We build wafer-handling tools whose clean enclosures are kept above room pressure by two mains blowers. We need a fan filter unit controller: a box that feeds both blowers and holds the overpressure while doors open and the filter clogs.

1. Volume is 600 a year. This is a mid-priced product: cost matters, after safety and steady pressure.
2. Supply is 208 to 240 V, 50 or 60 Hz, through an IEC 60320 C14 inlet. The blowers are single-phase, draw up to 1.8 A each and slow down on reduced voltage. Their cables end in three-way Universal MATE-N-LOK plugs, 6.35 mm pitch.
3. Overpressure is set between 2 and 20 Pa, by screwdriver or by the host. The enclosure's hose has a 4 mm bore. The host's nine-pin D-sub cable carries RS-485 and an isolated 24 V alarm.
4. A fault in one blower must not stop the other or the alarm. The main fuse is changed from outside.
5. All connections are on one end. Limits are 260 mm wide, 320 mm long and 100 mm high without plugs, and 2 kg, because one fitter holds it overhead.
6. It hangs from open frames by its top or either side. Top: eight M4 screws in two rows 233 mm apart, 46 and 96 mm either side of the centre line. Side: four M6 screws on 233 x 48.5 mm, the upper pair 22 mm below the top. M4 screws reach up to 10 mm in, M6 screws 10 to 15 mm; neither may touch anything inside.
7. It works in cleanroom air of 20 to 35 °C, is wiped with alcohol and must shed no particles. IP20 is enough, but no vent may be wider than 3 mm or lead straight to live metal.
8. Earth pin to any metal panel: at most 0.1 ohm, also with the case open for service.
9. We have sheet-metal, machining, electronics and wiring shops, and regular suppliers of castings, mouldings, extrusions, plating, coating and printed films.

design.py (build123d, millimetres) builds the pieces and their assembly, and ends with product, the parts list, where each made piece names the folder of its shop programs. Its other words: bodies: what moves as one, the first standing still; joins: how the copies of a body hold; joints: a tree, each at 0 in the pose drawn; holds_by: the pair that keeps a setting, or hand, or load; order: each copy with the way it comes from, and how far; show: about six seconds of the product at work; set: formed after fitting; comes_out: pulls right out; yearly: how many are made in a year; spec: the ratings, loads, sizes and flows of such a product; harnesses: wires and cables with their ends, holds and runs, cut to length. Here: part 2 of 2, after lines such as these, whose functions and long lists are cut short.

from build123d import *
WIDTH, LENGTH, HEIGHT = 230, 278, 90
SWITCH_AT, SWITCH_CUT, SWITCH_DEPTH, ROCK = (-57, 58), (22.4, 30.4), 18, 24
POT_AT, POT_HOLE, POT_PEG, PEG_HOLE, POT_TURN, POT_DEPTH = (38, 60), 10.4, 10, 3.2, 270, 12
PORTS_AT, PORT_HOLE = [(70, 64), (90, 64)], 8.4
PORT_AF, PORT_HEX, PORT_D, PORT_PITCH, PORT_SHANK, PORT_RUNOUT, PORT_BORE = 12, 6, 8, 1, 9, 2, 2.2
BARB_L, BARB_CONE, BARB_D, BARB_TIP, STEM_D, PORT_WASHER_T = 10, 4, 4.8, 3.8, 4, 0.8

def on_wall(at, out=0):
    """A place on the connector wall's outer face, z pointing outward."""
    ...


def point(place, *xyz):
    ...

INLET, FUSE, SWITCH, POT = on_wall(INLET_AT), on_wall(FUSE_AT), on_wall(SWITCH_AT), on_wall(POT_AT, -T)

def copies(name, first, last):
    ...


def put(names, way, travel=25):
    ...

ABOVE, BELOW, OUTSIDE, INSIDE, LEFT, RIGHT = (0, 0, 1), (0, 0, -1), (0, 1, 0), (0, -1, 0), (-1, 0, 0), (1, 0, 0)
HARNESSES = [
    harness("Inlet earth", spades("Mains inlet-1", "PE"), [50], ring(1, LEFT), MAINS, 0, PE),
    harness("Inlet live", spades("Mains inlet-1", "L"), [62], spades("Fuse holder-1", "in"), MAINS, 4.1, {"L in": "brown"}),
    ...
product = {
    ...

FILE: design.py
    "joins": [
        # Self-clinching: no interference; the press makes the sheet flow into an undercut of the part
        *[[c, "Chassis-1", "press"] for c in copies("Clinch nut", 1, 10) + copies("Standoff", 1, 9) + copies("Stud", 1, 6)],
        *[[c, "Cover-1", "press"] for c in copies("Mounting nut", 1, 8) + ["Stud-7"]],
        *[[c, "Baffle-1", "press"] for c in copies("Standoff", 10, 11)],
        *[[c, "Cover-1", "stake"] for c in copies("Mounting bush", 1, 8)],
        *[[c, "Chassis-1", "snap"] for c in copies("Fan outlet", 1, 2) + copies("Panel clip", 1, 2) + ["Mains switch-1"]],
        ["Power lamp-1", "Panel clip-1", "snap"], ["Alarm lamp-1", "Panel clip-2", "snap"],
        # Pushed on by hand and gripped by a spring in the cap
        ["Fuse-1", "Fuse cap-1", "press"],
        ["Triac-1", "Power board-1", "solder"], ["Triac-2", "Power board-1", "solder"],
        ["Data socket-1", "Control board-1", "solder"], ["Pressure sensor-1", "Control board-1", "solder"],
        # Self-adhesive films
        ["Insulating sheet-1", "Chassis-1", "glue"], ["Warning label-1", "Cover-1", "glue"], ["Voltage label-1", "Cover-1", "glue"],
    ],
    "joints": [  # the stops, the rocker's over-centre spring and the shaft's friction are inside the bought units
        {"name": "power", "type": "hinge", "on": "case", "moves": "rocker", "at": SWITCH.position, "axis": RIGHT,
         "range": [0, ROCK], "holds_by": ["Mains switch-1", "Rocker-1"]},
        {"name": "setpoint", "type": "hinge", "on": "case", "moves": "shaft", "at": POT.position, "axis": INSIDE,
         "range": [-POT_TURN / 2, POT_TURN / 2], "holds_by": ["Potentiometer-1", "Potentiometer shaft-1"]},
        {"name": "fuse", "type": "screw", "on": "case", "moves": "fuse cap", "at": FUSE.position, "axis": OUTSIDE,
         "pitch": 1, "range": [0, 6 * 360], "comes_out": True},
    ],
    "harnesses": HARNESSES,
    "order": [
        {"put": ["Chassis-1"]},
        put(copies("Clinch nut", 1, 4), BELOW), put(copies("Clinch nut", 9, 10), INSIDE),
        {"put": copies("Clinch nut", 5, 6), "path": [[10, 0, 0], [0, 0, 30], [-30, 0, 0]]},
        {"put": copies("Clinch nut", 7, 8), "path": [[-10, 0, 0], [0, 0, 30], [30, 0, 0]]},
        put(copies("Standoff", 1, 9) + copies("Stud", 1, 6), BELOW),
        put("Insulating sheet-1", ABOVE, 100), put("Transformer-1", ABOVE, 100),
        put(copies("Toothed washer", 1, 6), ABOVE), put(copies("Nut", 1, 2), ABOVE),
        put("Fuse holder-1", OUTSIDE, 50), put("Holder nut-1", INSIDE, 50),
        put("Mains inlet-1", OUTSIDE, 50), put(copies("Inlet screw", 1, 2), OUTSIDE),
        put(copies("Pressure port", 1, 2), OUTSIDE), put(copies("Port washer", 1, 2), INSIDE), put(copies("Port nut", 1, 2), INSIDE),
        put(["Mains switch-1", "Rocker-1"], OUTSIDE, 40), put(copies("Fan outlet", 1, 2) + copies("Panel clip", 1, 2), OUTSIDE),
        {"group": "control", "steps": [  # the sensor is soldered once its screws are tight
            {"put": ["Control board-1"]}, put(["Data socket-1", "Pressure sensor-1"], ABOVE), put(copies("Sensor screw", 1, 2), BELOW)]},
        {"put": ["@control"], "path": [[0, -7, 0], [0, 0, 4], [0, -21, 0], [0, 0, 100]]},
        put(copies("Jackscrew", 1, 2), OUTSIDE), put(copies("Spring washer", 1, 4), ABOVE), put(copies("Board screw", 1, 4), ABOVE),
        put(["Power lamp-1", "Alarm lamp-1"], INSIDE),
        {"put": ["Potentiometer-1", "Potentiometer shaft-1"], "path": [[0, -40, 0], [0, 0, 50]]},
        put("Potentiometer nut-1", OUTSIDE),
        {"group": "power stage", "steps": [  # the greased triacs drop into the board, and are soldered once sink and tabs are screwed tight
            {"put": ["Power board-1"]}, put("Heat sink-1", ABOVE), put(copies("Spring washer", 10, 11), BELOW), put(copies("Sink spacer", 1, 2), BELOW),
            put(copies("Triac", 1, 2), ABOVE, 50), put(copies("Spring washer", 12, 13), OUTSIDE, 15), put(copies("Triac screw", 1, 2), OUTSIDE, 15)]},
        put("@power stage", ABOVE, 100), put(copies("Spring washer", 5, 9), ABOVE), put(copies("Board screw", 5, 9), ABOVE),
        put(copies("Sink screw", 1, 2), BELOW), put(copies("Earth nut", 1, 4), ABOVE),
        {"group": "baffle", "steps": [{"put": ["Baffle-1"]}, put(copies("Standoff", 10, 11), BELOW)]},
        {"put": ["@baffle"], "path": [[0, -15, 0], [0, 0, 30]]}, put(copies("Baffle screw", 1, 2), ABOVE),
        {"group": "fuse carrier", "steps": [{"put": ["Fuse cap-1"]}, put("Fuse-1", INSIDE)]}, put("@fuse carrier", OUTSIDE, 35),
        {"group": "cover", "steps": [
            {"put": ["Cover-1"]}, put(copies("Mounting nut", 1, 8), BELOW),
            put(copies("Mounting bush", 1, 4) + ["Stud-7"], LEFT), put(copies("Mounting bush", 5, 8), RIGHT),
            put("Toothed washer-7", RIGHT), put("Earth nut-5", RIGHT)]},
        put("@cover", ABOVE, 100),
        put(copies("Cover screw", 1, 4), ABOVE), put(copies("Cover screw", 5, 6), LEFT), put(copies("Cover screw", 7, 8), RIGHT),
        put(["Warning label-1", "Voltage label-1"], ABOVE),
    ],
    "show": [{"move": {"power": ROCK}, "seconds": 0.8}, {"light": True, "seconds": 1},
             {"move": {"setpoint": -100}, "seconds": 1.5}, {"move": {"setpoint": 110}, "seconds": 2.5}],
    "spec": {
        # The watts pass through to the fans, all but about 8
        "size": [WIDTH, None, HEIGHT], "volts": 230, "watts": 930, "ip": 20, "range_c": [15, 40],
        # Each flow goes on through its hose, which is wetted too, to the sensor
        "wetted": copies("Pressure port", 1, 2) + ["Pressure sensor-1"], "meets": ["clean air"],
        "flows": [{"of": "air", "bar": 0.00125, "bore": 2, "in": point(on_wall(p), 0, 0, PORT_HEX + BARB_L - 1),
                   "out": point(on_wall(p), 0, 0, 1 - PORT_SHANK - BARB_L)} for p in PORTS_AT],
        "mates": [["Mains inlet-1", "IEC 60320 C14"], ["Data socket-1", "D-sub 9"], ["Mounting nut-1", "M4"], ["Mounting bush-1", "M6"],
                  ["Pressure port-1", "hose barb 4"], ["Pressure port-2", "hose barb 4"],
                  ["Fan outlet-1", "Universal MATE-N-LOK 3"], ["Fan outlet-2", "Universal MATE-N-LOK 3"]],
    },
}
